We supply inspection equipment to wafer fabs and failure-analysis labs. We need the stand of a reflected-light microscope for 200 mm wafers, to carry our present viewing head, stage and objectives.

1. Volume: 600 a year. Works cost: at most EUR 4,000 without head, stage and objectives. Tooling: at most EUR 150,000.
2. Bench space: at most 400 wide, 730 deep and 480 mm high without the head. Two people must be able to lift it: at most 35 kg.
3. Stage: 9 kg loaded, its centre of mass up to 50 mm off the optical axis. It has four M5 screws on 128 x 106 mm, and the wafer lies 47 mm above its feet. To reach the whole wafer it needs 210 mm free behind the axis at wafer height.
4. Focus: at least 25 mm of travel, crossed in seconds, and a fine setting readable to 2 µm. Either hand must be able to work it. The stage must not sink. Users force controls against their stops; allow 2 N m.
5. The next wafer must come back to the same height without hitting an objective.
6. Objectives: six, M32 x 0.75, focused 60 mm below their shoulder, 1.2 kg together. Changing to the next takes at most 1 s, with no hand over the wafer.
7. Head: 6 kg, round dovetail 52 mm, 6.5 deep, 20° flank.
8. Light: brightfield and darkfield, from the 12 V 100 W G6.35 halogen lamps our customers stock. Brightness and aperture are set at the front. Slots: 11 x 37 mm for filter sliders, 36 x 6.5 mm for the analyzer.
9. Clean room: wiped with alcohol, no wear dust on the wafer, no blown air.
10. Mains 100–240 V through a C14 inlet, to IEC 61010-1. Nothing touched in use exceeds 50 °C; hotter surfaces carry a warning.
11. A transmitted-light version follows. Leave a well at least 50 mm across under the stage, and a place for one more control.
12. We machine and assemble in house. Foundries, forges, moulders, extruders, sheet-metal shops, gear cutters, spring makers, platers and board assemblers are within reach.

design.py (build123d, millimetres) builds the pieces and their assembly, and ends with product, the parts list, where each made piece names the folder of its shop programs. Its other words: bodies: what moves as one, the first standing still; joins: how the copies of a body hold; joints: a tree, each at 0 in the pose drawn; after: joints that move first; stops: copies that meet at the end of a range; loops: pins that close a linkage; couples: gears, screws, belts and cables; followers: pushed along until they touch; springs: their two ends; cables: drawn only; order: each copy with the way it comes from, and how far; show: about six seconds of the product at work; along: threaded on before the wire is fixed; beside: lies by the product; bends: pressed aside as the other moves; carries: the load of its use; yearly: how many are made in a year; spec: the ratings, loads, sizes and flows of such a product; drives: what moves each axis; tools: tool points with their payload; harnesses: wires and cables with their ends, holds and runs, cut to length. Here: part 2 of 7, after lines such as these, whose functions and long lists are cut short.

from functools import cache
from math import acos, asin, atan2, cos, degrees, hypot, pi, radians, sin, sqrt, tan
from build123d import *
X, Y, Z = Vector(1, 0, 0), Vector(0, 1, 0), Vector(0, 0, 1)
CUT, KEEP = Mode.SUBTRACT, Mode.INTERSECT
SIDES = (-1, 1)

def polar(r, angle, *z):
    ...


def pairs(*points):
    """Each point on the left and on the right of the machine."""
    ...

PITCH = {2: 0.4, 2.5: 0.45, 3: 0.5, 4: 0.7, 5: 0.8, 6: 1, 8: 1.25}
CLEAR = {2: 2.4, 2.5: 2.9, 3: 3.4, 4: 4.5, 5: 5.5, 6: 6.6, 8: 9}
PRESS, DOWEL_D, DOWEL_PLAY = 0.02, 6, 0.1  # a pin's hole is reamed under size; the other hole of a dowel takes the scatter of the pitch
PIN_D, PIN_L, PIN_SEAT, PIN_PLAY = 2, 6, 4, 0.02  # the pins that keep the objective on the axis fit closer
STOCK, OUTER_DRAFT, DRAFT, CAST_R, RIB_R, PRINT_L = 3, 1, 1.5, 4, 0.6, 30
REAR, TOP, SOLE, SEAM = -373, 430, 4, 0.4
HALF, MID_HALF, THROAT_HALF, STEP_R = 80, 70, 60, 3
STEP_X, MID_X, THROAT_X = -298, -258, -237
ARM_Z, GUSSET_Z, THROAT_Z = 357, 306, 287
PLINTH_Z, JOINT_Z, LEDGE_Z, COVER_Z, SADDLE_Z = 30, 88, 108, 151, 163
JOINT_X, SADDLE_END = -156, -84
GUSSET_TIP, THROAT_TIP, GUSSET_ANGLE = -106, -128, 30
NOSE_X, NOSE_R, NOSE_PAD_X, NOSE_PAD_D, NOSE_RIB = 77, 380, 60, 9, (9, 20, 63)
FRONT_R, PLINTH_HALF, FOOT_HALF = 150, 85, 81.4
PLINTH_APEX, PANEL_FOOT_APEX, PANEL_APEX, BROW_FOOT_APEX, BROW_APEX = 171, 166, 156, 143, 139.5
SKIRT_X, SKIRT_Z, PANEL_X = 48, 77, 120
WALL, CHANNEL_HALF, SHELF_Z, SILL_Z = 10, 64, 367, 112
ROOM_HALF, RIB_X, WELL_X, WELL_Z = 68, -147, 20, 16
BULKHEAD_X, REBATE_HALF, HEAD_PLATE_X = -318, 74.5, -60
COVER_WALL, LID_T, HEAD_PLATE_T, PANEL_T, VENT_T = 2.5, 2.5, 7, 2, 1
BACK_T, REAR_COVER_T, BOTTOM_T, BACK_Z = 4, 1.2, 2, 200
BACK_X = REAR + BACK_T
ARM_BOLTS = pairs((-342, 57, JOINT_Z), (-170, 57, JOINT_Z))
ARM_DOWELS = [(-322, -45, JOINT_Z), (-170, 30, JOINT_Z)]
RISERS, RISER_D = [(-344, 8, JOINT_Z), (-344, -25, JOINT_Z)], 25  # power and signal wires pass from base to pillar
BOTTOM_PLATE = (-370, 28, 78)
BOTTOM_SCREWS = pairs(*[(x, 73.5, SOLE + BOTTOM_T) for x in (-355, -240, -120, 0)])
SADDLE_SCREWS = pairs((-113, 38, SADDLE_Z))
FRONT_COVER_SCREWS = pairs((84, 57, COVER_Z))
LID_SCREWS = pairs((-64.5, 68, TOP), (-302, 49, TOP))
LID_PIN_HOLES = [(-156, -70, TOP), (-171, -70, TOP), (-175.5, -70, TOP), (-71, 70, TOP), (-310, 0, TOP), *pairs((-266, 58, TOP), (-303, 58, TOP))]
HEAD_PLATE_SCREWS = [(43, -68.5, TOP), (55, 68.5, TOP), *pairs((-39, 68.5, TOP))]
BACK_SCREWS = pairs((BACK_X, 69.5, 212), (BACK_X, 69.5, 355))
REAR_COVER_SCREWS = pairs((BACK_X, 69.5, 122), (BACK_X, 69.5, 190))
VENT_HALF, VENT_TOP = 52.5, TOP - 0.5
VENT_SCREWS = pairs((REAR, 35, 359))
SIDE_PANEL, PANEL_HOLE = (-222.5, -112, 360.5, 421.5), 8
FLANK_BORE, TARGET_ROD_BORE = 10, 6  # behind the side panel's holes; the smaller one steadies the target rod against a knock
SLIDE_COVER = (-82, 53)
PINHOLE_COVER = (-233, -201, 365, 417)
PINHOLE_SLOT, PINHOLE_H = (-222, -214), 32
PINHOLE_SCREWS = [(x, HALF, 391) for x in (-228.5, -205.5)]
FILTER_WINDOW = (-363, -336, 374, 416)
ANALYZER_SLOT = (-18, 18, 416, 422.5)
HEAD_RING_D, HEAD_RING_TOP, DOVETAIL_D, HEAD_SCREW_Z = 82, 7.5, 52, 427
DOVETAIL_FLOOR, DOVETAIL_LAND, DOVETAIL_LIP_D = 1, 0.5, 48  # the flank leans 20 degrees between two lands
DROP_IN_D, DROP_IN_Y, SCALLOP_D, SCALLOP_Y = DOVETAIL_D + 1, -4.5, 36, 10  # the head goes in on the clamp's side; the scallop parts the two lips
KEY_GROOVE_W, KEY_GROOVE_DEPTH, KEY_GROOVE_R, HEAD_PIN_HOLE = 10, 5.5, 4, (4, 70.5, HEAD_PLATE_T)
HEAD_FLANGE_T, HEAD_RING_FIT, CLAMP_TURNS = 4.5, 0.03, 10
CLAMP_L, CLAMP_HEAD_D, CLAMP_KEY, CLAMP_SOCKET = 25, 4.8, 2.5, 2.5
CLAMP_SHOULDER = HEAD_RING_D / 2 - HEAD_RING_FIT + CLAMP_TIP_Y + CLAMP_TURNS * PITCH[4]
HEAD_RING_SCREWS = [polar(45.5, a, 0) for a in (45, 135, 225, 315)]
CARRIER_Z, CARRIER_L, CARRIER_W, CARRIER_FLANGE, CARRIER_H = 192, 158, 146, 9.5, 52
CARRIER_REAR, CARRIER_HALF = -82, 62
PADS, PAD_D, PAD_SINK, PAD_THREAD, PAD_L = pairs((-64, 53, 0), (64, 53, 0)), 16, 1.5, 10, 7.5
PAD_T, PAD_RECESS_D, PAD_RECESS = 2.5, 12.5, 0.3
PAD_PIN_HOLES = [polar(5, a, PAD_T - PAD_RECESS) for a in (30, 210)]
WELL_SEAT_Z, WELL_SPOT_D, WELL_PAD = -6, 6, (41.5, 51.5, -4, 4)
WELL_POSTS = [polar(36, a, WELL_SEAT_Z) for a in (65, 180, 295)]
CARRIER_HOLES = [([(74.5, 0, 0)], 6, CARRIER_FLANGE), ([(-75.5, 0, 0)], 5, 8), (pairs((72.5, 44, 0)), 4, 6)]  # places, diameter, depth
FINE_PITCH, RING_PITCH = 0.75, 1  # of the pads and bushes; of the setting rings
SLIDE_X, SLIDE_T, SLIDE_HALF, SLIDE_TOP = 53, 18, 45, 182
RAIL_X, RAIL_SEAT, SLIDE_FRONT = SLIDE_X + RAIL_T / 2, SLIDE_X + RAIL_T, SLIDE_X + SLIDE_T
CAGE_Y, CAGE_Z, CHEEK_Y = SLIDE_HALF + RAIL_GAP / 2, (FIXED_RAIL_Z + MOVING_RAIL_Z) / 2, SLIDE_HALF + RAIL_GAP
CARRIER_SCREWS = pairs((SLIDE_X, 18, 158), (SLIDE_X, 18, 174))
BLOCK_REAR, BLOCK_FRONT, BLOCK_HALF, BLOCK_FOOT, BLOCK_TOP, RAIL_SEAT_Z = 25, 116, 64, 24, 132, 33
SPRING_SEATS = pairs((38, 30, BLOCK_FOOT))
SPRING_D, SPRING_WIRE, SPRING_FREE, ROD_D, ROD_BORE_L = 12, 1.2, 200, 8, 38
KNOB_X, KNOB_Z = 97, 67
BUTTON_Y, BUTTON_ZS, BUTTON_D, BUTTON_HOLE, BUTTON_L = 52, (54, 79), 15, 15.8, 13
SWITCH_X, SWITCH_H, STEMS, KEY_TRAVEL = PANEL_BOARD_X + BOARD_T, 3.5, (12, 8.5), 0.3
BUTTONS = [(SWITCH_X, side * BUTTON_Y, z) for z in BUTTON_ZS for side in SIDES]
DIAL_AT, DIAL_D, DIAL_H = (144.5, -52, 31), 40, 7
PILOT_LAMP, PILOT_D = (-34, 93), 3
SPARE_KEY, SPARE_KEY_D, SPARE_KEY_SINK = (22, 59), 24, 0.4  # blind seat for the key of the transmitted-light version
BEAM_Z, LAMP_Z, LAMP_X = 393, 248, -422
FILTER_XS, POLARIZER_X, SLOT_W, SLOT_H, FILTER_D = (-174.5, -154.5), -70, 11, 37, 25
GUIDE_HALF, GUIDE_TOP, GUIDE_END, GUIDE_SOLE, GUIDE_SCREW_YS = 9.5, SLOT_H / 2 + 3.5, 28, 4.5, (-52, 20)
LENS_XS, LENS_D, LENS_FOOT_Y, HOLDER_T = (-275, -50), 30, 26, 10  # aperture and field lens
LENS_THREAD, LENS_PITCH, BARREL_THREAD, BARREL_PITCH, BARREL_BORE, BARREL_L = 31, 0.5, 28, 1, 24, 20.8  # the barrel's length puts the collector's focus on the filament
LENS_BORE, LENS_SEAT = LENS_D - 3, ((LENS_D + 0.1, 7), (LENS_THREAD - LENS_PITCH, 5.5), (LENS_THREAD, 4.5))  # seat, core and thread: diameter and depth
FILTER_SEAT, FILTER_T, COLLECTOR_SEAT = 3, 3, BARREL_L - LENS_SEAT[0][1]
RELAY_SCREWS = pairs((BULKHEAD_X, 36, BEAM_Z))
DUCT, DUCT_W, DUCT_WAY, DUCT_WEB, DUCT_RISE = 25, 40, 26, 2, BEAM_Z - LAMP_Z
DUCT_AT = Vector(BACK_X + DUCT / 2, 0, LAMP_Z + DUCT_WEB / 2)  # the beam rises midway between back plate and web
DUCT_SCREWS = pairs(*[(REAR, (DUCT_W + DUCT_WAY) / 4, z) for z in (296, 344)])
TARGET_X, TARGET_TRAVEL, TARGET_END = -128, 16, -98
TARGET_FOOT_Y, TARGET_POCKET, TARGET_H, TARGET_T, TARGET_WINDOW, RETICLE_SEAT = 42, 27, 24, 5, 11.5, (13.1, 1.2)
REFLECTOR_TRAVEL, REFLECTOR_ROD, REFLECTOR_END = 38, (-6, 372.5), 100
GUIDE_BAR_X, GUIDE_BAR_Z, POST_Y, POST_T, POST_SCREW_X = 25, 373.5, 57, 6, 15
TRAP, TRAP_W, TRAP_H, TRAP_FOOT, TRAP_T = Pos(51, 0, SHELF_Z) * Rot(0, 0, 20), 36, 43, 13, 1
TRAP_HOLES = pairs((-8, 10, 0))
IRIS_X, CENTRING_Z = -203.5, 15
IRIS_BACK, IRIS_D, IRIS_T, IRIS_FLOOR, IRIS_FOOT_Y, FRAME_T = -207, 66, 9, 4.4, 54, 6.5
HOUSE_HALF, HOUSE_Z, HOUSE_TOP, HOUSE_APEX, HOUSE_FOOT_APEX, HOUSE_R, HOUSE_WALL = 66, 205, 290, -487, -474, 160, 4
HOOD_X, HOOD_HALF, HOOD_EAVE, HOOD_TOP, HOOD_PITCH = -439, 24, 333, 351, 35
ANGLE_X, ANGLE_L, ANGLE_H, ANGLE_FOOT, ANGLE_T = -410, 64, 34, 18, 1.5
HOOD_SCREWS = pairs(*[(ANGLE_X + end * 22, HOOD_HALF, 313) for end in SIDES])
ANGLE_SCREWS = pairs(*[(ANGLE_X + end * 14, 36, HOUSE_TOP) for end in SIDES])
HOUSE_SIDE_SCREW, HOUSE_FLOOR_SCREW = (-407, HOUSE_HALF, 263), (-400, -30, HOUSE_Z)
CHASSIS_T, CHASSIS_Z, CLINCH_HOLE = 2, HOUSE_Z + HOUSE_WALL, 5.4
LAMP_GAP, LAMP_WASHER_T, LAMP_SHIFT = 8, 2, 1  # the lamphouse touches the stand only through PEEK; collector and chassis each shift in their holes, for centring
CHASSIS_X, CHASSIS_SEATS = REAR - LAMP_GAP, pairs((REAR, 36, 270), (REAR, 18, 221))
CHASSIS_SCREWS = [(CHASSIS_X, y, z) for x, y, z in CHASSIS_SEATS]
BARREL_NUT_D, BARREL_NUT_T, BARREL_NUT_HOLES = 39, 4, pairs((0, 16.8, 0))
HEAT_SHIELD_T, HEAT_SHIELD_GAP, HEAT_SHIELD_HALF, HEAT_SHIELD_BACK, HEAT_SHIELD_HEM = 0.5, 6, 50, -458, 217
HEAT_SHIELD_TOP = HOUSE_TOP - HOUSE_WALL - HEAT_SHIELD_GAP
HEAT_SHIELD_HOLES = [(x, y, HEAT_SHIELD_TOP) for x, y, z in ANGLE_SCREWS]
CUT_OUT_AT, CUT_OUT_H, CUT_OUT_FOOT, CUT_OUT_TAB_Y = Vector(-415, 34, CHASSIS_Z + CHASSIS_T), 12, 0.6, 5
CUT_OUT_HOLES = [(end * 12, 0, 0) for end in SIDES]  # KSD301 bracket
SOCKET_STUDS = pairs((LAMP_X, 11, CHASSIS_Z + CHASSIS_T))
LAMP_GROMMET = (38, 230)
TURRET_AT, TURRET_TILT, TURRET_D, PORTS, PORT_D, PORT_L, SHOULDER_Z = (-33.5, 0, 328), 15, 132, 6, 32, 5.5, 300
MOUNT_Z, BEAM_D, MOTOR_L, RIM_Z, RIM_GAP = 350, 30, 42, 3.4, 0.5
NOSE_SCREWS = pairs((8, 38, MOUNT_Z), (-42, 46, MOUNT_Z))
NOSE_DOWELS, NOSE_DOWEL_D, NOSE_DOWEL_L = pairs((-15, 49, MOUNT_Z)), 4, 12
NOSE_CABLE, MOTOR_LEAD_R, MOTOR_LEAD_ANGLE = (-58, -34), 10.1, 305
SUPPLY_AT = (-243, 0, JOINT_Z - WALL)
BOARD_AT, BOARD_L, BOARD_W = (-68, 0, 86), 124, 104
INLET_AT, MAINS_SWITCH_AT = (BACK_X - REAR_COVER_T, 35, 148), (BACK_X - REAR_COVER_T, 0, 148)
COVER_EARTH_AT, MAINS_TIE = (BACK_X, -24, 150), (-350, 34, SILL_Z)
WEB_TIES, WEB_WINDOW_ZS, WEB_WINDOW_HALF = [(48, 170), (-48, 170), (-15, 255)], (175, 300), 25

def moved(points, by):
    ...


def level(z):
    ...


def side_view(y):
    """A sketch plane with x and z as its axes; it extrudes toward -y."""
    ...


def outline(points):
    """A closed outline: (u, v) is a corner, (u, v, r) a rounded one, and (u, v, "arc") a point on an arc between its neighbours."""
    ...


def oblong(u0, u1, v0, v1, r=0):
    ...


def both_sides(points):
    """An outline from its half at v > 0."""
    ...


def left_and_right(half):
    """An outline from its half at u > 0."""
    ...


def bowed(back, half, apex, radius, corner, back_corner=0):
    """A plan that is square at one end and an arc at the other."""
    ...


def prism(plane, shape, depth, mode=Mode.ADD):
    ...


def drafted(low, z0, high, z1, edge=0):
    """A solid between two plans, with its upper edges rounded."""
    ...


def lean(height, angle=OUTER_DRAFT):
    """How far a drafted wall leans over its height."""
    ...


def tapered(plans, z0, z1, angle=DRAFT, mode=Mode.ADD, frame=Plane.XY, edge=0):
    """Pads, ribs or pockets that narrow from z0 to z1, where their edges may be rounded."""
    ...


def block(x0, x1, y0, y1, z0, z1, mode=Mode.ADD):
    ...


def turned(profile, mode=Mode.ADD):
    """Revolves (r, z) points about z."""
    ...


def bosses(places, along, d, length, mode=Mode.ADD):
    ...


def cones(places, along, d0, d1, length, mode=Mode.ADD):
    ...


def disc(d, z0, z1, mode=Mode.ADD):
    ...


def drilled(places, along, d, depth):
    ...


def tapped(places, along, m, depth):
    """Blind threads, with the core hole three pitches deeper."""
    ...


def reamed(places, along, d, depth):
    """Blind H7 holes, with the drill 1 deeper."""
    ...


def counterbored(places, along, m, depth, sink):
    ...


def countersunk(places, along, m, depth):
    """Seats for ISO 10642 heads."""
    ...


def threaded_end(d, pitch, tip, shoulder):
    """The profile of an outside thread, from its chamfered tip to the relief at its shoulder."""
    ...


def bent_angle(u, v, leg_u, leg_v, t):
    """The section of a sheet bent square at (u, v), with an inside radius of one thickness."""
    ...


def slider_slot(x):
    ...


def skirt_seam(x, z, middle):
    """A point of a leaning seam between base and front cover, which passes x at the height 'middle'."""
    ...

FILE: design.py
def flank(points, half):
    """One step of the C, with draft toward the parting in the middle; rounded except where it meets the base and the saddle cover."""
    with BuildPart() as part:
        tapered([points], -half, 0, -OUTER_DRAFT, frame=Plane.XZ)
        fillet([e for e in part.edges() if e.center().Y > half - 0.1 and e.center().Z > JOINT_Z + 1 and not (abs(e.center().X - JOINT_X) < STOCK and e.center().Z < SADDLE_Z)], STEP_R)
    return part.part


def gusset_x(tip, rise):
    return tip + rise * tan(radians(GUSSET_ANGLE))


def shelf_threads():
    """The M3 threads in the arm's optical bench."""
    guides = [(x, y, SHELF_Z) for x in FILTER_XS for y in GUIDE_SCREW_YS] + [(POLARIZER_X, -y, SHELF_Z) for y in GUIDE_SCREW_YS]
    feet = pairs(*[(x + HOLDER_T / 2, LENS_FOOT_Y, SHELF_Z) for x in LENS_XS], (TARGET_X - 1, TARGET_FOOT_Y, SHELF_Z), (IRIS_BACK - FRAME_T / 2, IRIS_FOOT_Y, SHELF_Z))
    posts = pairs(*[(side * POST_SCREW_X, POST_Y + POST_T / 2, SHELF_Z) for side in SIDES])
    return guides, feet, posts, [tuple((TRAP * Pos(*p)).position) for p in TRAP_HOLES]


ARM_TOE, ARM_WEB, NOSE_SEAT_X, NOSE_ROOM = JOINT_X - SEAM, STEP_X - WALL, TURRET_AT[0] + 5.5, (TURRET_AT[0] - 8, TURRET_D + 5)
BENCH_PLAN = oblong(BULKHEAD_X + 22, NOSE_X - 18, -CHANNEL_HALF, CHANNEL_HALF, 8)
RELAY_SEAT = oblong(-CHANNEL_HALF, CHANNEL_HALF, ARM_Z - 2, TOP + 10, 8)
LID_REBATE = oblong(REAR - 10, HEAD_PLATE_X + 10, -REBATE_HALF, REBATE_HALF, 8)
BACK_REBATE = oblong(-REBATE_HALF, REBATE_HALF, SILL_Z, SHELF_Z + SEAM, 4)
GUIDE_WINDOW = oblong(FILTER_XS[0] - GUIDE_HALF - 2, FILTER_XS[1] + GUIDE_HALF + 2, SHELF_Z, BEAM_Z + GUIDE_TOP + 1, 2.5)  # the filter guides reach through it to the side panel
ARM_SLOTS = {-1: [oblong(*FILTER_WINDOW, 2.5), GUIDE_WINDOW], 1: [oblong(*ANALYZER_SLOT, 2), slider_slot(POLARIZER_X), oblong(*PINHOLE_SLOT, BEAM_Z - PINHOLE_H / 2, BEAM_Z + PINHOLE_H / 2, 2)]}
ANALYZER_NOTCH = (*ANALYZER_SLOT[:2], CHANNEL_HALF - 4, REBATE_HALF, ANALYZER_SLOT[3] - 2.5, TOP - HEAD_PLATE_T)  # the slot opens into the head plate's seat
FLANK_HOLES = [(IRIS_X, -HALF, BEAM_Z + side * CENTRING_Z) for side in SIDES] + [(TARGET_X, -HALF, BEAM_Z)]


def nose_seat():
    """The right half of the nosepiece's seat, with its rib and its pad, blended into the arm's underside."""
    edge, end, length = MID_HALF + 2, Plane.YZ.offset(GUSSET_TIP), NOSE_PAD_X + NOSE_PAD_D - GUSSET_TIP
    sloped = lambda z: [(0, z - lean(HALF)), (edge, z - lean(HALF - edge)), (edge, ARM_Z + 2), (0, ARM_Z + 2)]
    x0, x1, tip = NOSE_RIB
    with BuildSketch(level(ARM_Z + 1)) as plan:
        with Locations((NOSE_SEAT_X, 0)):
            Circle((TURRET_D - 1) / 2)
        add(outline(both_sides([(x0 - lean(tip), 0), (x0, tip, 2), (x1, tip, 2), (x1 + lean(tip), 0)])))
        fillet([v for v in plan.vertices() if 1 < abs(v.Y) < tip - 5], 3)
        with Locations((NOSE_PAD_X, 0)):
            Circle(NOSE_PAD_D / 2)
    with BuildPart() as part:
        extrude(plan.sketch, MOUNT_Z - ARM_Z - 2 * STOCK)
        prism(end, sloped(MOUNT_Z - 2), length, KEEP)
        prism(end, sloped(ARM_Z), length)
        fillet([e for e in part.edges(Select.NEW) if e.center().Y > 0.1], 2.5)
    return part.part


@cache
def arm_form():
    """The pattern, with stock on foot, toe and the seat of the nosepiece."""
    toe, foot, inside, roof = ARM_TOE + 2, JOINT_Z - 2, REAR + 20, ARM_Z + 12
    with BuildPart() as part:
        add(flank([(REAR, foot), (toe, foot), (toe, LEDGE_Z), (STEP_X, LEDGE_Z, 18), (STEP_X, ARM_Z, 16), (NOSE_X + 10, ARM_Z), (NOSE_X + 10, TOP), (REAR, TOP)], HALF))
        add(drafted(bowed(REAR - 9, HALF + 0.5, NOSE_X, NOSE_R, 6), 0, bowed(REAR - 9, HALF + 0.5, NOSE_X, NOSE_R, 6), TOP + 0.3, 2.5), mode=KEEP)
        for half, x, low, high, tip in ((MID_HALF, MID_X, COVER_Z, GUSSET_Z, GUSSET_TIP), (THROAT_HALF, THROAT_X, SADDLE_Z, THROAT_Z, THROAT_TIP)):
            add(flank([(inside, JOINT_Z), (toe, JOINT_Z), (toe, low), (x, low, 9.5), (x, high, 9), (tip, high, 4), (gusset_x(tip, roof - high), roof), (inside, roof)], half))
            fillet([e for e in part.edges(Select.NEW) if e.center().X < JOINT_X or e.center().Z > THROAT_Z], STEP_R)
        add(nose_seat())
        fillet(part.edges(Select.NEW).sort_by(Axis.Z)[0], 2.5)
        mirror(about=Plane.XZ)
    return part.part


@cache
def arm_rooms():
    """What the core leaves hollow: the light channels under the top and rear covers, and the box section round the throat. It runs out at top, back and foot"""
    back, top, foot, bulkhead = REAR - PRINT_L, TOP + PRINT_L, JOINT_Z - PRINT_L, BULKHEAD_X - 2
    rooms = [([(back, SILL_Z), (ARM_WEB, SILL_Z, 6), (ARM_WEB, ARM_Z - 12, 6), (bulkhead, ARM_Z, 6), (bulkhead, top), (back, top)], CHANNEL_HALF)]
    for half, x, low, high, tip in ((MID_HALF, MID_X, COVER_Z, GUSSET_Z, GUSSET_TIP - 22), (THROAT_HALF, THROAT_X, SADDLE_Z, THROAT_Z, THROAT_TIP - 14)):
        rooms.append(([(STEP_X, foot), (ARM_TOE - 26, foot), (ARM_TOE - 26, low - WALL, 6), (x - WALL, low - WALL, 20), (x - WALL, high + WALL, 20), (tip, high + WALL, 6),
                       (GUSSET_TIP - 10, ARM_Z, 4), (STEP_X, ARM_Z, 6)], half - WALL))
    with BuildPart() as part:
        for side, half in rooms:
            with BuildPart():
                prism(side_view(half), side, 2 * half)
                fillet([e for e in edges() if abs(e.center().Y) > half - 0.1], 3)
        with BuildPart():
            prism(level(SHELF_Z + 2.5), BENCH_PLAN, top - SHELF_Z - 2.5)
            fillet(faces().sort_by(Axis.Z)[0].edges(), 3)
        prism(level(ARM_Z - 1), oblong(IRIS_BACK - 38, IRIS_BACK + 18, -40, 40, 6), 15)
        for z in WEB_WINDOW_ZS:
            prism(Plane.YZ.offset(ARM_WEB - 1), oblong(-WEB_WINDOW_HALF, WEB_WINDOW_HALF, z - WEB_WINDOW_HALF, z + WEB_WINDOW_HALF, 12), WALL + 2)
    return part.part


@cache
def arm_casting():
    with BuildPart() as part:
        add(arm_form())
        add(arm_rooms(), mode=CUT)
    return part.part


def make_arm():
    with BuildPart() as part:
        add(arm_casting())
        block(REAR - 5, JOINT_X + 5, -90, 90, JOINT_Z - 5, JOINT_Z, CUT)
        block(ARM_TOE, JOINT_X + 5, -90, 90, JOINT_Z, SADDLE_Z + 5, CUT)
        # seat of the nosepiece, optical bench and seat of the relay block
        drilled([(NOSE_ROOM[0], 0, MOUNT_Z)], -Z, NOSE_ROOM[1], 70)
        block(NOSE_ROOM[0], NOSE_X, -90, 90, MOUNT_Z - 5, MOUNT_Z, CUT)
        prism(level(SHELF_Z), BENCH_PLAN, 2 * STOCK, CUT)
        prism(Plane.YZ.offset(BULKHEAD_X), RELAY_SEAT, -6, CUT)
        drilled([(BULKHEAD_X, 0, BEAM_Z)], X, BEAM_D + 2, 23)
        drilled([(0, 0, SHELF_Z)], -Z, BEAM_D + 2, 18)
        # rebates of the covers
        prism(level(TOP - LID_T), LID_REBATE, LID_T + 1, CUT)
        prism(level(TOP - HEAD_PLATE_T), head_plate_plan(0), HEAD_PLATE_T + 1, CUT)
        prism(level(ANALYZER_NOTCH[4]), oblong(*ANALYZER_NOTCH[:4], 2.7), HEAD_PLATE_T, CUT)
        prism(Plane.YZ.offset(BACK_X), BACK_REBATE, -BACK_T - 2, CUT)
        prism(side_view(PANEL_T - HALF), oblong(*SIDE_PANEL, 6), PANEL_T, CUT)
        block(*SLIDE_COVER, HALF - PANEL_T, HALF, ARM_Z - 1, TOP + 1, CUT)
        # left flank: filter slots, centring screws, target rod, key groove of the head clamp; right flank: analyzer, polarizer and pinhole slots, reflector rod
        for side, slots in ARM_SLOTS.items():
            for slot in slots:
                prism(side_view(side * HALF), slot, side * 17, CUT)
        drilled(FLANK_HOLES[:2], Y, FLANK_BORE, 17)
        drilled(FLANK_HOLES[2:], Y, TARGET_ROD_BORE, 17)
        prism(side_view(-CHANNEL_HALF), key_groove(TOP), 17, CUT)
        drilled([(REFLECTOR_ROD[0], HALF, REFLECTOR_ROD[1])], -Y, 7, 17)
        tapped(PINHOLE_SCREWS, -Y, 3, 7)
        drilled([(*NOSE_CABLE, SHELF_Z)], -Z, 14, 18)
        drilled(RISERS, Z, RISER_D, SILL_Z - JOINT_Z + 1)
        counterbored(moved(NOSE_SCREWS, Z * (SHELF_Z - MOUNT_Z)), -Z, 4, 18, 4.5)
        drilled(NOSE_DOWELS, Z, NOSE_DOWEL_D + PIN_PLAY, SHELF_Z - MOUNT_Z)
        tapped(sum(shelf_threads(), []), -Z, 3, 6.5)
        tapped(moved(LID_SCREWS, -Z * LID_T), -Z, 3, 7)
        tapped(moved(HEAD_PLATE_SCREWS, -Z * HEAD_PLATE_T), -Z, 4, 9)
        tapped(BACK_SCREWS + REAR_COVER_SCREWS + RELAY_SCREWS, X, 4, 9.5)
        tapped(ARM_BOLTS, Z, 8, 17)
        reamed(ARM_DOWELS, Z, DOWEL_D + DOWEL_PLAY, 10)
    return part.part


def key_groove(top):
    return oblong(-KEY_GROOVE_W / 2, KEY_GROOVE_W / 2, top - KEY_GROOVE_DEPTH, top + 6, KEY_GROOVE_R)


def head_plate_plan(gap):
    return bowed(HEAD_PLATE_X + gap, REBATE_HALF - gap, NOSE_X - 4.5 - 2 * gap, NOSE_R, 3, 3)


def saddle_section(inset):
    half = [(MID_HALF + 0.7 - inset, LEDGE_Z - inset), (MID_HALF - inset, COVER_Z - inset, STEP_R - inset), (THROAT_HALF + 0.2 - inset, COVER_Z - inset, STEP_R + inset),
            (THROAT_HALF - inset, SADDLE_Z - inset, STEP_R - inset)]
    return left_and_right(half)


def saddle_room():
    """The saddle cover's inside; a brow closes its front end above the front cover."""
    brow, roof = SADDLE_END - SEAM - COVER_WALL, SADDLE_Z - COVER_WALL
    with BuildPart() as room:
        prism(Plane.YZ.offset(JOINT_X - 30), saddle_section(COVER_WALL), SADDLE_END - JOINT_X + 56)
        prism(side_view(HALF), [(brow + 0.3, COVER_Z - COVER_WALL), (brow + 30, COVER_Z - COVER_WALL), (brow + 30, SADDLE_Z), (brow - 3, SADDLE_Z), (brow - 3, roof), (brow, roof, 0.8)], 2 * HALF, CUT)
    return room.part


def make_saddle_cover():
    rear, front, roof = JOINT_X + SEAM / 2, SADDLE_END - SEAM / 2, SADDLE_Z - COVER_WALL
    with BuildPart() as ribs:
        for x in (JOINT_X + 8, JOINT_X + 28, SADDLE_END - 16):
            prism(side_view(THROAT_HALF - 2), [(x - 0.6, roof - 6), (x + 0.6, roof - 6), (x + 0.75, roof + 1), (x - 0.75, roof + 1)], 2 * THROAT_HALF - 4)
    with BuildPart() as part:
        prism(Plane.YZ.offset(rear), saddle_section(0), front - rear)
        add(saddle_room(), mode=CUT)
        add(ribs.part)
        fillet(part.edges(Select.NEW), 0.4)
        countersunk(SADDLE_SCREWS, -Z, 3, COVER_WALL)
    return part.part


def panel_form(inset, z0, z1, edge):
    return drafted(bowed(SKIRT_X - 10, FOOT_HALF - inset, PANEL_FOOT_APEX - inset, FRONT_R - inset, 7 - inset), z0, bowed(SKIRT_X - 10, HALF - inset, PANEL_APEX - inset, FRONT_R - inset, 7 - inset), z1, edge)


def brow_form(inset, z0, z1, edge):
    return drafted(bowed(SADDLE_END - 40, MID_HALF + 0.7 - inset, BROW_FOOT_APEX - inset, FRONT_R - inset, 7 - inset), z0, bowed(SADDLE_END - 40, MID_HALF - inset, BROW_APEX - inset, FRONT_R - inset, 7 - inset), z1, edge)


def front_cover_room():
    """The front cover's inside, and all that lies under its seam."""
    seam = [(SADDLE_END - 40, LEDGE_Z), skirt_seam(SKIRT_X + SEAM, LEDGE_Z, JOINT_Z), (*skirt_seam(SKIRT_X + SEAM, SKIRT_Z + SEAM, JOINT_Z), 3), (KNOB_X - 22, SKIRT_Z + SEAM), (KNOB_X - 21.5, KNOB_Z + 15, 3),
            (*skirt_seam(PANEL_X + 2 * SEAM, KNOB_Z + 15, SKIRT_Z), 3), skirt_seam(PANEL_X + 2 * SEAM, PLINTH_Z, SKIRT_Z), (SADDLE_END - 40, PLINTH_Z)]
    x, y, z = DIAL_AT
    with BuildPart() as room:
        add(panel_form(COVER_WALL, PLINTH_Z, LEDGE_Z - COVER_WALL, 1.5))
        add(brow_form(COVER_WALL, LEDGE_Z - COVER_WALL - 1, COVER_Z - COVER_WALL, 1))
        prism(side_view(120), seam, 240)
        tapered([oblong(x - 14, PLINTH_APEX, y - DIAL_D / 2 - 1.5, y + DIAL_D / 2 + 1.5)], PLINTH_Z, z + DIAL_H + 1, 3)  # the dial stands out here
    return room.part


COVER_OPENING = both_sides([(SADDLE_END - 40, CARRIER_HALF + 1), (SLIDE_X - 6.5, CARRIER_HALF + 1), (SLIDE_X + 1, CARRIER_HALF - 6.5), (SLIDE_X + 1, SLIDE_HALF + 1), (SLIDE_FRONT + 1, SLIDE_HALF + 1, 1)])


def spare_key_seat():
    with BuildPart() as seat:
        bosses([(SWITCH_X, *SPARE_KEY)], X, SPARE_KEY_D, 60)
        add(panel_form(SPARE_KEY_SINK, PLINTH_Z + SEAM, LEDGE_Z, 0), mode=CUT)
    return seat.part


def make_front_cover():
    roof, inner, rear, foot = COVER_Z - COVER_WALL, MID_HALF - COVER_WALL, SADDLE_END + SEAM / 2, LEDGE_Z - 1
    with BuildPart() as badge:
        add(brow_form(-0.8, foot, COVER_Z, 0))
        prism(Plane.YZ.offset(BROW_APEX - 12), left_and_right([(30.5, foot), (30, COVER_Z - 7, 3)]), 30, KEEP)
    with BuildPart() as panel:
        add(panel_form(0, PLINTH_Z + SEAM, LEDGE_Z, 4))
        split(bisect_by=Plane.YZ.offset(skirt_seam(SKIRT_X + SEAM, LEDGE_Z, JOINT_Z)[0]))
    with BuildPart() as part:
        add(brow_form(0, foot, COVER_Z, 3))
        add(badge.part)
        fillet([e for e in part.edges(Select.NEW) if e.center().Z > LEDGE_Z], RIB_R)
        add(panel.part)
        fillet(part.edges(Select.NEW).group_by(Axis.Z, tol_digits=2)[-1], 1)
        add(front_cover_room(), mode=CUT)
        block(rear - 50, rear, -HALF, HALF, LEDGE_Z, COVER_Z, CUT)
        # ribs tie the screw bosses and stiffen the flanks; two tongues reach under the saddle cover
        cones(moved(FRONT_COVER_SCREWS, -Z * 2), -Z, 7.4, 6.8, COVER_Z - 2 - BLOCK_TOP)
        fillet(part.edges(Select.NEW), 0.8)
        tapered([oblong(x - 0.75, x + 0.75, y, y / abs(y) * (inner + 1.5)) for x, y, z in FRONT_COVER_SCREWS], roof + 1, BLOCK_TOP + 3, 0.6)
        fillet(part.edges(Select.NEW), RIB_R)
        tapered([oblong(x - 0.85, x + 0.85, side * (BLOCK_HALF + 1), side * (inner + 1.5)) for x in (-60, -20, 20) for side in SIDES], roof + 1, LEDGE_Z + 8, 0.6)
        fillet([e for e in part.edges(Select.NEW) if e.center().Z > LEDGE_Z + 9 and abs(e.center().Y) > BLOCK_HALF + 1.5], RIB_R)
        prism(level(COVER_Z), COVER_OPENING, -COVER_WALL - 1, CUT)
        for side in SIDES:
            prism(level(roof), oblong(rear - 6, rear + 6, side * (CARRIER_HALF + 1), side * (inner - 1)), -1.5)
        countersunk(FRONT_COVER_SCREWS, -Z, 3, COVER_WALL)
        cones(moved(FRONT_COVER_SCREWS, -Z * COVER_WALL), -Z, CLEAR[3], 3.8, roof - BLOCK_TOP, CUT)
        drilled(BUTTONS, X, BUTTON_HOLE, 35)
        drilled([(SWITCH_X, *PILOT_LAMP)], X, PILOT_D, 30)
        add(spare_key_seat(), mode=CUT)
    return part.part


def make_bottom_plate():
    with BuildPart() as part:
        prism(level(SOLE), oblong(BOTTOM_PLATE[0], BOTTOM_PLATE[1], -BOTTOM_PLATE[2], BOTTOM_PLATE[2], 6), BOTTOM_T)
        drilled(BOTTOM_SCREWS, -Z, CLEAR[4], BOTTOM_T)
        with BuildSketch(level(SOLE)):
            with Locations((SUPPLY_AT[0], 0), (BOARD_AT[0], 0)), GridLocations(10, 50, 10, 2):
                SlotOverall(40, 4, rotation=90)
        extrude(amount=BOTTOM_T, mode=CUT)
    return part.part

def make_top_cover():
    half = REBATE_HALF - SEAM
    with BuildPart() as part:
        prism(level(TOP), both_sides([(BULKHEAD_X, VENT_HALF + SEAM, 3), (REAR, VENT_HALF + SEAM, 1), (REAR, half, 1), (HEAD_PLATE_X, half, 1)]), -LID_T)
        countersunk(LID_SCREWS, -Z, 3, LID_T)
        drilled(LID_PIN_HOLES, -Z, 2.5, LID_T)
    return part.part


def make_head_plate():
    with BuildPart() as part:
        prism(level(0), head_plate_plan(SEAM), HEAD_PLATE_T)
        disc(HEAD_RING_D, 0, HEAD_PLATE_T, CUT)
        prism(side_view(-35), key_groove(HEAD_PLATE_T), 45, CUT)
        counterbored(moved(HEAD_PLATE_SCREWS, Z * (HEAD_PLATE_T - TOP)), -Z, 4, HEAD_PLATE_T, 4.5)
        tapped(HEAD_RING_SCREWS, Z, 3, 4.2)
        drilled([HEAD_PIN_HOLE], -Z, 2.5, HEAD_PLATE_T)
    return part.part


ANALYZER_WAY = (*ANALYZER_SLOT[:2], -55, 55, -HEAD_FLANGE_T, -0.5)
HEAD_RING_FLATS = [(-30, 30, side * HEAD_RING_D / 2, side * ANALYZER_WAY[3], -HEAD_FLANGE_T, 0.3) for side in SIDES]
DOVETAIL_FLANK = [(DOVETAIL_LIP_D / 2, HEAD_RING_TOP - DOVETAIL_LAND), (DOVETAIL_D / 2, DOVETAIL_FLOOR + DOVETAIL_LAND), (DOVETAIL_D / 2, DOVETAIL_FLOOR)]
DOVETAIL_RELIEFS = [((0, DROP_IN_Y, HEAD_RING_TOP), DROP_IN_D), ((0, SCALLOP_Y, HEAD_RING_TOP), SCALLOP_D)]


def head_ring_blank():
    r, lip = HEAD_RING_D / 2 - HEAD_RING_FIT, DOVETAIL_LIP_D / 2
    with BuildPart() as part:
        turned([(20, -HEAD_FLANGE_T), (50, -HEAD_FLANGE_T), (50, 0), (r, 0), (r, HEAD_RING_TOP - 0.4), (r - 0.4, HEAD_RING_TOP), (lip + 0.2, HEAD_RING_TOP), (lip, HEAD_RING_TOP - 0.2),
                *DOVETAIL_FLANK, (20, DOVETAIL_FLOOR)])
    return part.part


def make_head_ring():
    """Seat of the viewing head's round dovetail 52: it drops in off centre, and the clamp screw pushes it under two lips."""
    with BuildPart() as part:
        add(head_ring_blank())
        for place, d in DOVETAIL_RELIEFS:
            drilled([place], -Z, d, HEAD_RING_TOP - DOVETAIL_FLOOR)
        for room in (ANALYZER_WAY, *HEAD_RING_FLATS):
            block(*room, CUT)
        drilled(HEAD_RING_SCREWS, -Z, CLEAR[3], 5)
        drilled([(0, -HEAD_RING_D / 2, HEAD_SCREW_Z - TOP + HEAD_PLATE_T)], Y, 4, 12)
    return part.part


def make_head_clamp_screw():
    """Its cone draws the head's dovetail down; with no head fitted, its shoulder stops on the ring and keeps it out of the optics"""
    r, neck = CLAMP_HEAD_D / 2, threaded_end(4, PITCH[4], 0, CLAMP_SHOULDER)[2:]
    with BuildPart() as part:
        turned([(0, 0), (0.5, 0), (2, 1.5), *neck, (r, CLAMP_SHOULDER), (r, CLAMP_L - 0.3), (r - 0.3, CLAMP_L), (0, CLAMP_L)])
        drilled([(0, 0, CLAMP_L)], -Z, CLAMP_KEY, CLAMP_SOCKET + 0.8)
        hex_socket(CLAMP_KEY, CLAMP_L, CLAMP_SOCKET)
    return part.part


def make_side_panel():
    x0, x1, z0, z1 = SIDE_PANEL
    with BuildPart() as part:
        prism(side_view(PANEL_T - HALF), oblong(x0 + SEAM, x1 - SEAM, z0 + SEAM, z1 - SEAM, 6 - SEAM), PANEL_T)
        for x in FILTER_XS:
            prism(side_view(PANEL_T - HALF), slider_slot(x), PANEL_T, CUT)
        drilled(FLANK_HOLES, Y, PANEL_HOLE, PANEL_T)
    return part.part


def make_centring_cap():
    """Soft plug; its bead springs out behind the side panel."""
    stem, bead = PANEL_HOLE / 2 - 0.05, PANEL_HOLE / 2 + 0.4
    with BuildPart() as part:
        turned([(0, 1.7), (2.8, 1.7, 0.4), (2.9, -5), (3.7, -5), (bead, -PANEL_T - 0.8), (bead, -PANEL_T - 0.4), (stem, -PANEL_T), (stem, 1.7, 0.4), (5.2, 1.7, 0.4), (5.3, 0), (6.6, 0), (6.5, 3.5, 0.8), (0, 3.5)])
    return part.part


def make_slide_cover():
    with BuildPart() as part:
        prism(side_view(HALF), oblong(SLIDE_COVER[0] + SEAM, SLIDE_COVER[1] - SEAM, ARM_Z + 1, TOP - 1, 1), PANEL_T)
        for slot in (oblong(*ANALYZER_SLOT, 2), slider_slot(POLARIZER_X)):
            prism(side_view(HALF), slot, PANEL_T, CUT)
        drilled([(REFLECTOR_ROD[0], HALF, REFLECTOR_ROD[1])], -Y, 9, PANEL_T)
    return part.part


def make_pinhole_cover():
    with BuildPart() as part:
        prism(side_view(HALF + PANEL_T), oblong(*PINHOLE_COVER, 2), PANEL_T)
        countersunk(moved(PINHOLE_SCREWS, Y * PANEL_T), -Y, 3, PANEL_T)
    return part.part


def make_vent_cover():
    with BuildPart() as part:
        prism(side_view(VENT_HALF), bent_angle(REAR - VENT_T, VENT_TOP, BULKHEAD_X - REAR - 0.5, -77, VENT_T), 2 * VENT_HALF)
        with BuildSketch(level(TOP)):
            with Locations((REAR + 22, 0)), GridLocations(4.5, 24, 8, 4):
                SlotOverall(20, 2, rotation=90)
        extrude(amount=-2, mode=CUT)
        with BuildSketch(Plane.YZ.offset(REAR)):
            with Locations(*[(side * 35, BEAM_Z + 3) for side in SIDES]), GridLocations(6, 0, 5, 1):
                SlotOverall(50, 3, rotation=90)
        extrude(amount=-VENT_T, mode=CUT)
        drilled(VENT_SCREWS, -X, CLEAR[3], VENT_T)
    return part.part


def make_back_plate():
    with BuildPart() as part:
        prism(Plane.YZ.offset(REAR), oblong(SEAM - REBATE_HALF, REBATE_HALF - SEAM, BACK_Z, SHELF_Z, 4), BACK_T)
        countersunk(moved(BACK_SCREWS, -X * BACK_T), X, 4, BACK_T)
        countersunk(DUCT_SCREWS, X, 3, BACK_T)
        drilled([(REAR, 0, LAMP_Z)], X, BARREL_BORE + 2 * LAMP_SHIFT, BACK_T)
        drilled([(REAR, *LAMP_GROMMET)], X, 16 + 2 * LAMP_SHIFT, BACK_T)
        drilled(CHASSIS_SEATS, X, 4, BACK_T)
        drilled(VENT_SCREWS, X, 3, BACK_T)
    return part.part


def make_rear_cover():
    face = Plane.YZ.offset(BACK_X - REAR_COVER_T)
    with BuildPart() as part:
        prism(face, oblong(SEAM - REBATE_HALF, REBATE_HALF - SEAM, SILL_Z + SEAM, BACK_Z - SEAM, 4), REAR_COVER_T)
        with BuildSketch(face):
            with Locations(INLET_AT[1:]):
                Rectangle(27.4, 31.4)  # fused IEC 60320 C14 inlet
            with Locations(MAINS_SWITCH_AT[1:]):
                Rectangle(19.2, 12.9)
            with Locations((0, 183)), GridLocations(7, 0, 15, 1):
                SlotOverall(18, 3, rotation=90)
        extrude(amount=REAR_COVER_T, mode=CUT)
        drilled(REAR_COVER_SCREWS, -X, CLEAR[4], REAR_COVER_T)
        drilled([COVER_EARTH_AT], -X, 4, REAR_COVER_T)
    return part.part


# ================================================================ Lamphouse
HOUSE_MOUTH, FLUE, AIR_INLET_X = REAR - 3, (HOOD_X + 5, REAR - 9, 5 - HOOD_HALF, HOOD_HALF - 5), -448  # air rises between housing and stand
HOUSE_SLOPE, HOUSE_RIB_PITCH, HOUSE_RIB_END = Vector(HOUSE_APEX - HOUSE_FOOT_APEX, 0, HOUSE_TOP - HOUSE_Z), 6, HOUSE_FOOT_APEX + 24
CUT_OUT_STUDS = moved(CUT_OUT_HOLES, CUT_OUT_AT)
HOUSE_GROOVES = range(HOUSE_RIB_PITCH, HOUSE_TOP - HOUSE_Z - 10, HOUSE_RIB_PITCH)
AIR_OUTLETS, AIR_OUTLET_YS, AIR_OUTLET_W = [HOUSE_Z + rise + 1.5 for rise in HOUSE_GROOVES[-5:]], (5, 43), 3  # in the top grooves, for the air between heat shield and wall
HOOD_SLOTS, HOOD_STOCK = [(-18, 18, z, z + 7) for z in range(HOUSE_TOP + 5, HOOD_EAVE - 10, 9)], 1.5


def house_plan(inset):
    return bowed(REAR + 60, HOUSE_HALF - inset, HOUSE_FOOT_APEX + inset, HOUSE_R - inset, 10 - inset)


def house_form(inset, edge, front):
    """The outside is rounded at the top; the room inside, at the floor as well."""
    with BuildPart() as body:
        extrude(level(HOUSE_Z + inset) * outline(house_plan(inset)), HOUSE_SLOPE.length * (1 - 2 * inset / HOUSE_SLOPE.Z), dir=HOUSE_SLOPE.normalized())
        fillet([e for face in body.faces().filter_by(Plane.XY) if inset or face.center().Z > LAMP_Z for e in face.edges()], edge)
        block(front, REAR + 70, -80, 80, HOUSE_Z - 1, HOUSE_TOP + 1, CUT)
    return body.part


def ribbed_house(front):
    """With cooling ribs round the back."""
    along = lambda rise: HOUSE_SLOPE * (rise / HOUSE_SLOPE.Z)
    with BuildPart() as groove:
        block(HOUSE_APEX, HOUSE_RIB_END + 20, -HOUSE_HALF - 2, HOUSE_HALF + 2, HOUSE_Z - 1, HOUSE_Z + 4)
        loft([Pos(along(rise)) * level(HOUSE_Z) * outline(house_plan(inset)) for rise, inset in ((-1, -0.5), (0.5, 1), (2.5, 1), (4, -0.5))], ruled=True, mode=CUT)
    with BuildPart() as grooves:
        with Locations(*[along(rise) for rise in HOUSE_GROOVES]):
            add(groove.part)
        block(HOUSE_RIB_END, REAR, -80, 80, HOUSE_Z, HOUSE_TOP, CUT)
    with BuildPart() as part:
        add(house_form(0, 6, front))
        add(grooves.part, mode=CUT)
    return part.part


def house_room(front):
    return house_form(HOUSE_WALL, 3, front)


def make_lamp_housing():
    with BuildPart() as part:
        add(ribbed_house(HOUSE_MOUTH))
        add(house_room(REAR), mode=CUT)
        prism(level(HOUSE_TOP), oblong(*FLUE, 5.2), -HOUSE_WALL - 1, CUT)
        with BuildSketch(level(HOUSE_Z)):  # air inlets
            with Locations((AIR_INLET_X, 0)), GridLocations(0, 10, 1, 9):
                SlotOverall(22, 5)
        extrude(amount=HOUSE_WALL, mode=CUT)
        with BuildSketch(Plane.YZ.offset(HOUSE_APEX)):
            with Locations(*[(side * sum(AIR_OUTLET_YS) / 2, z) for side in SIDES for z in AIR_OUTLETS]):
                SlotOverall(AIR_OUTLET_YS[1] - AIR_OUTLET_YS[0] + AIR_OUTLET_W, AIR_OUTLET_W)
        extrude(amount=HEAT_SHIELD_BACK - HOUSE_APEX, mode=CUT)
        drilled(ANGLE_SCREWS, -Z, 3, HOUSE_WALL)
        drilled([HOUSE_SIDE_SCREW], -Y, CLEAR[4], HOUSE_WALL)
        drilled([HOUSE_FLOOR_SCREW], Z, CLEAR[4], HOUSE_WALL)
    return part.part


def hood_form(inset, half, edge):
    """A box whose roof slopes down to the rear."""
    eave = (HOOD_X + inset, HOOD_EAVE - inset / 2)
    with BuildPart() as body:
        tapered([oblong(eave[0], REAR - 3 - inset, -half, half)], HOUSE_TOP - HOOD_STOCK, HOOD_TOP - inset, OUTER_DRAFT)
        prism(side_view(HALF), [eave, (REAR, eave[1] + lean(REAR - eave[0], HOOD_PITCH)), (eave[0], TOP)], 2 * HALF, CUT)
        fillet([e for e in body.edges() if e.center().Z > HOUSE_TOP], edge)
    return body.part


def hood_casting():
    """Parted at its sole; sole and flanks have stock."""
    with BuildPart() as part:
        add(hood_form(0, HOOD_HALF + HOOD_STOCK + 1, 5))
        add(hood_form(HOUSE_WALL, HOOD_HALF - HOUSE_WALL, 2), mode=CUT)
    return part.part


def make_lamp_hood():
    """Light trap over the flue; the hot air leaves by slots at its back."""
    with BuildPart() as part:
        add(hood_casting())
        block(HOOD_X - 1, REAR, -HOOD_HALF, HOOD_HALF, HOUSE_TOP, TOP, KEEP)
        for slot in HOOD_SLOTS:
            prism(Plane.YZ.offset(HOOD_X - 1), oblong(*slot, 2.4), 8, CUT)
        for side, places in zip(SIDES, (HOOD_SCREWS[::2], HOOD_SCREWS[1::2])):
            drilled(places, -side * Y, 3, HOUSE_WALL + 1)
    return part.part


def make_hood_angle():
    """One of two that hold the hood on the lamp housing."""
    with BuildPart() as part:
        prism(Plane.YZ.offset(-ANGLE_L / 2), bent_angle(HOOD_HALF, HOUSE_TOP, ANGLE_FOOT, ANGLE_H, ANGLE_T), ANGLE_L)
        drilled(moved(HOOD_SCREWS[1::2], -X * ANGLE_X), Y, CLEAR[3], ANGLE_T)
        drilled(moved(ANGLE_SCREWS[1::2], -X * ANGLE_X), Z, CLEAR[3] + 0.4, ANGLE_T)
    return part.part


def make_lamp_chassis():
    """Left bright, so that it neither takes up the lamp's radiation nor gives much to the stand"""
    side = HOUSE_HALF - HOUSE_WALL
    with BuildPart() as part:
        prism(side_view(52), bent_angle(CHASSIS_X, CHASSIS_Z, LAMP_X - 12 - CHASSIS_X, 72, CHASSIS_T), 104)
        prism(level(HOUSE_SIDE_SCREW[2] - 12), bent_angle(CHASSIS_X, side, HOUSE_SIDE_SCREW[0] - 8 - CHASSIS_X, -20, CHASSIS_T), 24)
        drilled([(CHASSIS_X, 0, LAMP_Z)], -X, BARREL_THREAD + 2 * LAMP_SHIFT, CHASSIS_T)
        drilled([(CHASSIS_X, *LAMP_GROMMET)], -X, 11, CHASSIS_T)
        drilled(CHASSIS_SCREWS, -X, 4 + 2 * LAMP_SHIFT, CHASSIS_T)
        drilled(SOCKET_STUDS + CUT_OUT_STUDS, -Z, 3, CHASSIS_T)
        drilled([HOUSE_SIDE_SCREW], -Y, CLINCH_HOLE, 8)
        drilled([HOUSE_FLOOR_SCREW], Z, CLINCH_HOLE, 8)
    return part.part


def make_heat_shield():
    """Inner wall round the bulb, black inside and bright outside; air rises on both its faces. It hangs under the housing's roof and comes off with it"""
    t, half, top, front = HEAT_SHIELD_T, HEAT_SHIELD_HALF, HEAT_SHIELD_TOP, CHASSIS_X - CHASSIS_T - 2
    with BuildPart() as part:
        for side in SIDES:
            prism(Plane.YZ.offset(front), bent_angle(side * half, top, -side * half, HEAT_SHIELD_HEM - top, t), HEAT_SHIELD_BACK + 2 - front)
        prism(side_view(half - 2), bent_angle(HEAT_SHIELD_BACK, top, 10, HEAT_SHIELD_HEM - top, t), 2 * (half - 2))
        prism(level(top), oblong(FLUE[0], front - 7, *FLUE[2:], 5), -t, CUT)
        drilled(HEAT_SHIELD_HOLES, -Z, 4, t)
    return part.part


def make_collector_barrel():
    """One ring holds heat filter, spacer and collector lens, with no cement so near the lamp"""
    seat = [(d / 2, BARREL_L - z) for (d, depth), top in zip(LENS_SEAT[::-1], (0, LENS_SEAT[2][1], LENS_SEAT[1][1])) for z in (top, depth)]
    with BuildPart() as part:
        turned([(BARREL_BORE / 2, -6), *threaded_end(BARREL_THREAD, BARREL_PITCH, -6, 0), (18, 0), (18, BARREL_L), *seat[:-1], (seat[-1][0], FILTER_SEAT), (BARREL_BORE / 2, FILTER_SEAT)])
    return part.part


def make_barrel_nut():
    """Clamps the collector in the chassis, once it is centred on the filament"""
    with BuildPart() as part:
        add(ring(BARREL_THREAD, BARREL_NUT_D, BARREL_NUT_T))
        drilled(BARREL_NUT_HOLES, Z, PIN_D, BARREL_NUT_T)
    return part.part


def make_lens_spacer():
    return ring(LENS_BORE, LENS_D, COLLECTOR_SEAT - FILTER_SEAT - FILTER_T)


DUCT_CHANNEL = (-DUCT / 2, DUCT / 2 - DUCT_WEB, -DUCT_WAY / 2, DUCT_WAY / 2, -DUCT, DUCT_RISE + DUCT)
DUCT_EXIT = (-DUCT_WAY / 2, DUCT_WAY / 2, BEAM_Z - DUCT_AT.Z - DUCT_WAY / 2, DUCT_RISE + DUCT)
DUCT_THREADS = moved(DUCT_SCREWS, X * BACK_T - DUCT_AT)


def make_light_duct():
    """A channel that the back plate shuts; the two folding mirrors lie on its milled mitres"""
    half = DUCT / 2
    with BuildPart() as part:
        prism(side_view(DUCT_W / 2), [(-half, -half), (half, half), (half, DUCT_RISE + half), (-half, DUCT_RISE - half)], DUCT_W)
        block(*DUCT_CHANNEL, CUT)
        prism(Plane.YZ.offset(half), oblong(*DUCT_EXIT, 5.2), -DUCT_WEB, CUT)
        tapped(DUCT_THREADS, X, 3, 7.5)
    return part.part


# ================================================================ Stage carrier and focus slide
CARRIER_PARTING = [(CARRIER_REAR, -26), (-CARRIER_L / 2, -CARRIER_FLANGE)]


@cache
def carrier_casting():
    """Parted under the flange, with 2 of stock on the top and on the seat of the slide."""
    x, y = CARRIER_L / 2, CARRIER_W / 2
    bays = [(-54, -41), (-34.5, -22), (-15.5, -2.5), (3.5, 21.5), (27, 46)]
    deep = [*[oblong(*bay, 42, 58, 2.5) for bay in bays], oblong(-56, -45, 14, 36.5, 2.5), oblong(-72.5, -63, 3, 17.5, 2.5)]
    shallow = [*[oblong(*bay, 63.5, 68.5, 2) for bay in [(-60.5, -41), *bays[1:]]], oblong(-72.5, -63, 22.5, 42.5, 2), oblong(-73, -66.5, 62, 68.5, 2), oblong(66, 73.5, 62, 68.5, 2),
               [(-40, 31, 1), (-32.5, 30, 1), (-24, 37, 1), (-40, 37, 1)], [(51, 42, 1.5), (60, 42, 1), (51, 50, 1)],
               [(51, 54, 1), (54, 56, 2), (56.5, 60, 2), (61, 62.5, 1.5), (61, 68.5, 2), (51, 68.5, 2)]]
    ledge = [(*polar(34.3, 8), 1.5), (*polar(34.3, 28), "arc"), (*polar(34.3, 49), 1.5), polar(44, 54), (*polar(44, 30), "arc"), polar(44, 6)]  # along the front of the well
    twice = lambda plans: [[(p[0], side * p[1], *p[2:]) for p in plan] for plan in plans for side in SIDES]
    body = both_sides([(CARRIER_REAR, CARRIER_HALF - 7), (CARRIER_REAR + 4, CARRIER_HALF), (SLIDE_X - 7, CARRIER_HALF), (SLIDE_X + 2.5, CARRIER_HALF - 9.5)])
    with BuildPart() as post:
        tapered([oblong(31.8, 44, -4.2, 4.2, 4)], -45, -5.5, OUTER_DRAFT)
    with BuildPart() as part:
        tapered([both_sides([(-x, y - 3), (3 - x, y), (x - 3, y), (x, y - 3)])], -CARRIER_FLANGE, 2)
        tapered([oblong(SLIDE_X - 3, SLIDE_FRONT, -SLIDE_HALF, SLIDE_HALF, 3)], -CARRIER_FLANGE, SLIDE_TOP - CARRIER_Z - 2, 10)  # rests on the slide's top
        fillet(part.faces().filter_by(Plane.XY).sort_by(Axis.Z)[1].inner_wires()[0].edges(), 2)
        tapered([body], -CARRIER_FLANGE, -CARRIER_H, OUTER_DRAFT)
        prism(side_view(y), [*CARRIER_PARTING, (CARRIER_REAR - 1, -CARRIER_FLANGE)], CARRIER_W, CUT)
        fillet(part.edges().filter_by_position(Axis.Z, -CARRIER_FLANGE - STOCK, 1 - CARRIER_FLANGE).filter_by_position(Axis.X, 10 - x, SLIDE_X + STOCK).filter_by_position(Axis.Y, 5 - y, y - 5), 2)
        tapered([oblong(-56, -45, -8.5, 8.5, 2.5), *twice(deep)], 2, 7 - CARRIER_H, mode=CUT, edge=1.2)
        tapered(twice(shallow), 2, -4, 3, CUT, edge=0.6)
        tapered(twice([oblong(-75, -61, 23, 54, 3)]), -CARRIER_H, -16, mode=CUT, edge=1.5)  # the rear corners are cored from below
        turned([(0, 2), (39.6, 2), (38.4, -44, 3), (29.3, -44), (29, -CARRIER_H), (0, -CARRIER_H)], CUT)
        tapered(twice([ledge]), -45, -7, OUTER_DRAFT)
        fillet(part.edges(Select.NEW), 1.2)
        add([Rot(0, 0, degrees(atan2(v, u))) * post.part for u, v, w in WELL_POSTS])
        fillet([e for e in part.edges(Select.NEW) if e.bounding_box().size.Z > 30], 1.5)
        tapered([oblong(30, 53.5, -5.5, 5.5, 2)], 2, WELL_SEAT_Z + 1.2, 3, CUT, edge=1)
        tapered([oblong(8, 21.7, -36.8, 36.8, 1)], 2, -5.5, mode=CUT)
    return part.part


def make_stage_carrier():
    """Its top is z = 0. The well takes the condenser of the transmitted-light version."""
    with BuildPart() as part:
        add(carrier_casting())
        block(-90, 90, -90, 90, 0, STOCK, CUT)
        block(SLIDE_X, 90, -90, 90, -CARRIER_H, SLIDE_TOP - CARRIER_Z, CUT)
        drilled(WELL_POSTS, Z, WELL_SPOT_D, 1)
        prism(level(WELL_SEAT_Z), oblong(*WELL_PAD, 2.2), 2, CUT)
        tapped(WELL_POSTS, -Z, 2, 4)
        for places, d, depth in CARRIER_HOLES:
            drilled(places, -Z, d, depth)
        for d, depth in ((PAD_D + 1, PAD_SINK), (PAD_THREAD, PAD_L + 4), (PAD_THREAD - FINE_PITCH, PAD_L + 5.5)):  # M10 x 0.75
            drilled(PADS, -Z, d, depth)
        tapped(moved(CARRIER_SCREWS, -Z * CARRIER_Z), -X, 5, 10)
        drilled([(x, y, -CARRIER_H) for x, y, z in SPRING_SEATS], Z, ROD_D + 1, ROD_BORE_L)
    return part.part


def make_stage_pad():
    """Levelling pad, turned by a pin spanner; the stage is screwed to its M5 thread."""
    r, recess, floor = PAD_D / 2, PAD_RECESS_D / 2, PAD_T - PAD_RECESS
    with BuildPart() as part:
        turned([(2.5, -PAD_L), *threaded_end(PAD_THREAD, FINE_PITCH, -PAD_L, 0), (r, 0), (r, PAD_T - 0.3), (r - 0.3, PAD_T), (recess, PAD_T), (recess, floor), (3, floor), (2.5, floor - 0.5)])
        drilled(PAD_PIN_HOLES, -Z, 1.5, 1.2)
    return part.part


@cache
def block_casting():
    """Two cheeks on a foot, with a web across their front, where the mould parts"""
    parting, inner, foot = BLOCK_FRONT + 2, CHEEK_Y + 0.4, BLOCK_FOOT + STOCK
    half = [(BLOCK_HALF, WELL_Z - 3.5, 3), (BLOCK_HALF, BLOCK_TOP + STOCK, 3), (inner, BLOCK_TOP + STOCK, 3), (inner, foot, 3)]
    with BuildPart() as part:
        tapered([left_and_right(half)], parting, BLOCK_REAR, OUTER_DRAFT, frame=Plane.YZ)
        step = [(x, foot - lean(parting - x)) for x in (BLOCK_REAR, SLIDE_X + 2)]
        prism(side_view(70), [step[0], (*step[1], CAST_R), (SLIDE_X + 2, BLOCK_TOP + 5), (BLOCK_REAR, BLOCK_TOP + 5)], 140, CUT)
        prism(side_view(inner + 3), [(parting, foot - 2), (parting, KNOB_Z - 12), (BLOCK_FRONT - 8, KNOB_Z - 12.5, 3), (BLOCK_FRONT - 8, foot - 2)], 2 * inner + 6)
        fillet([e for e in part.edges(Select.NEW) if e.center().X < parting - 1], 2.5)
    return part.part
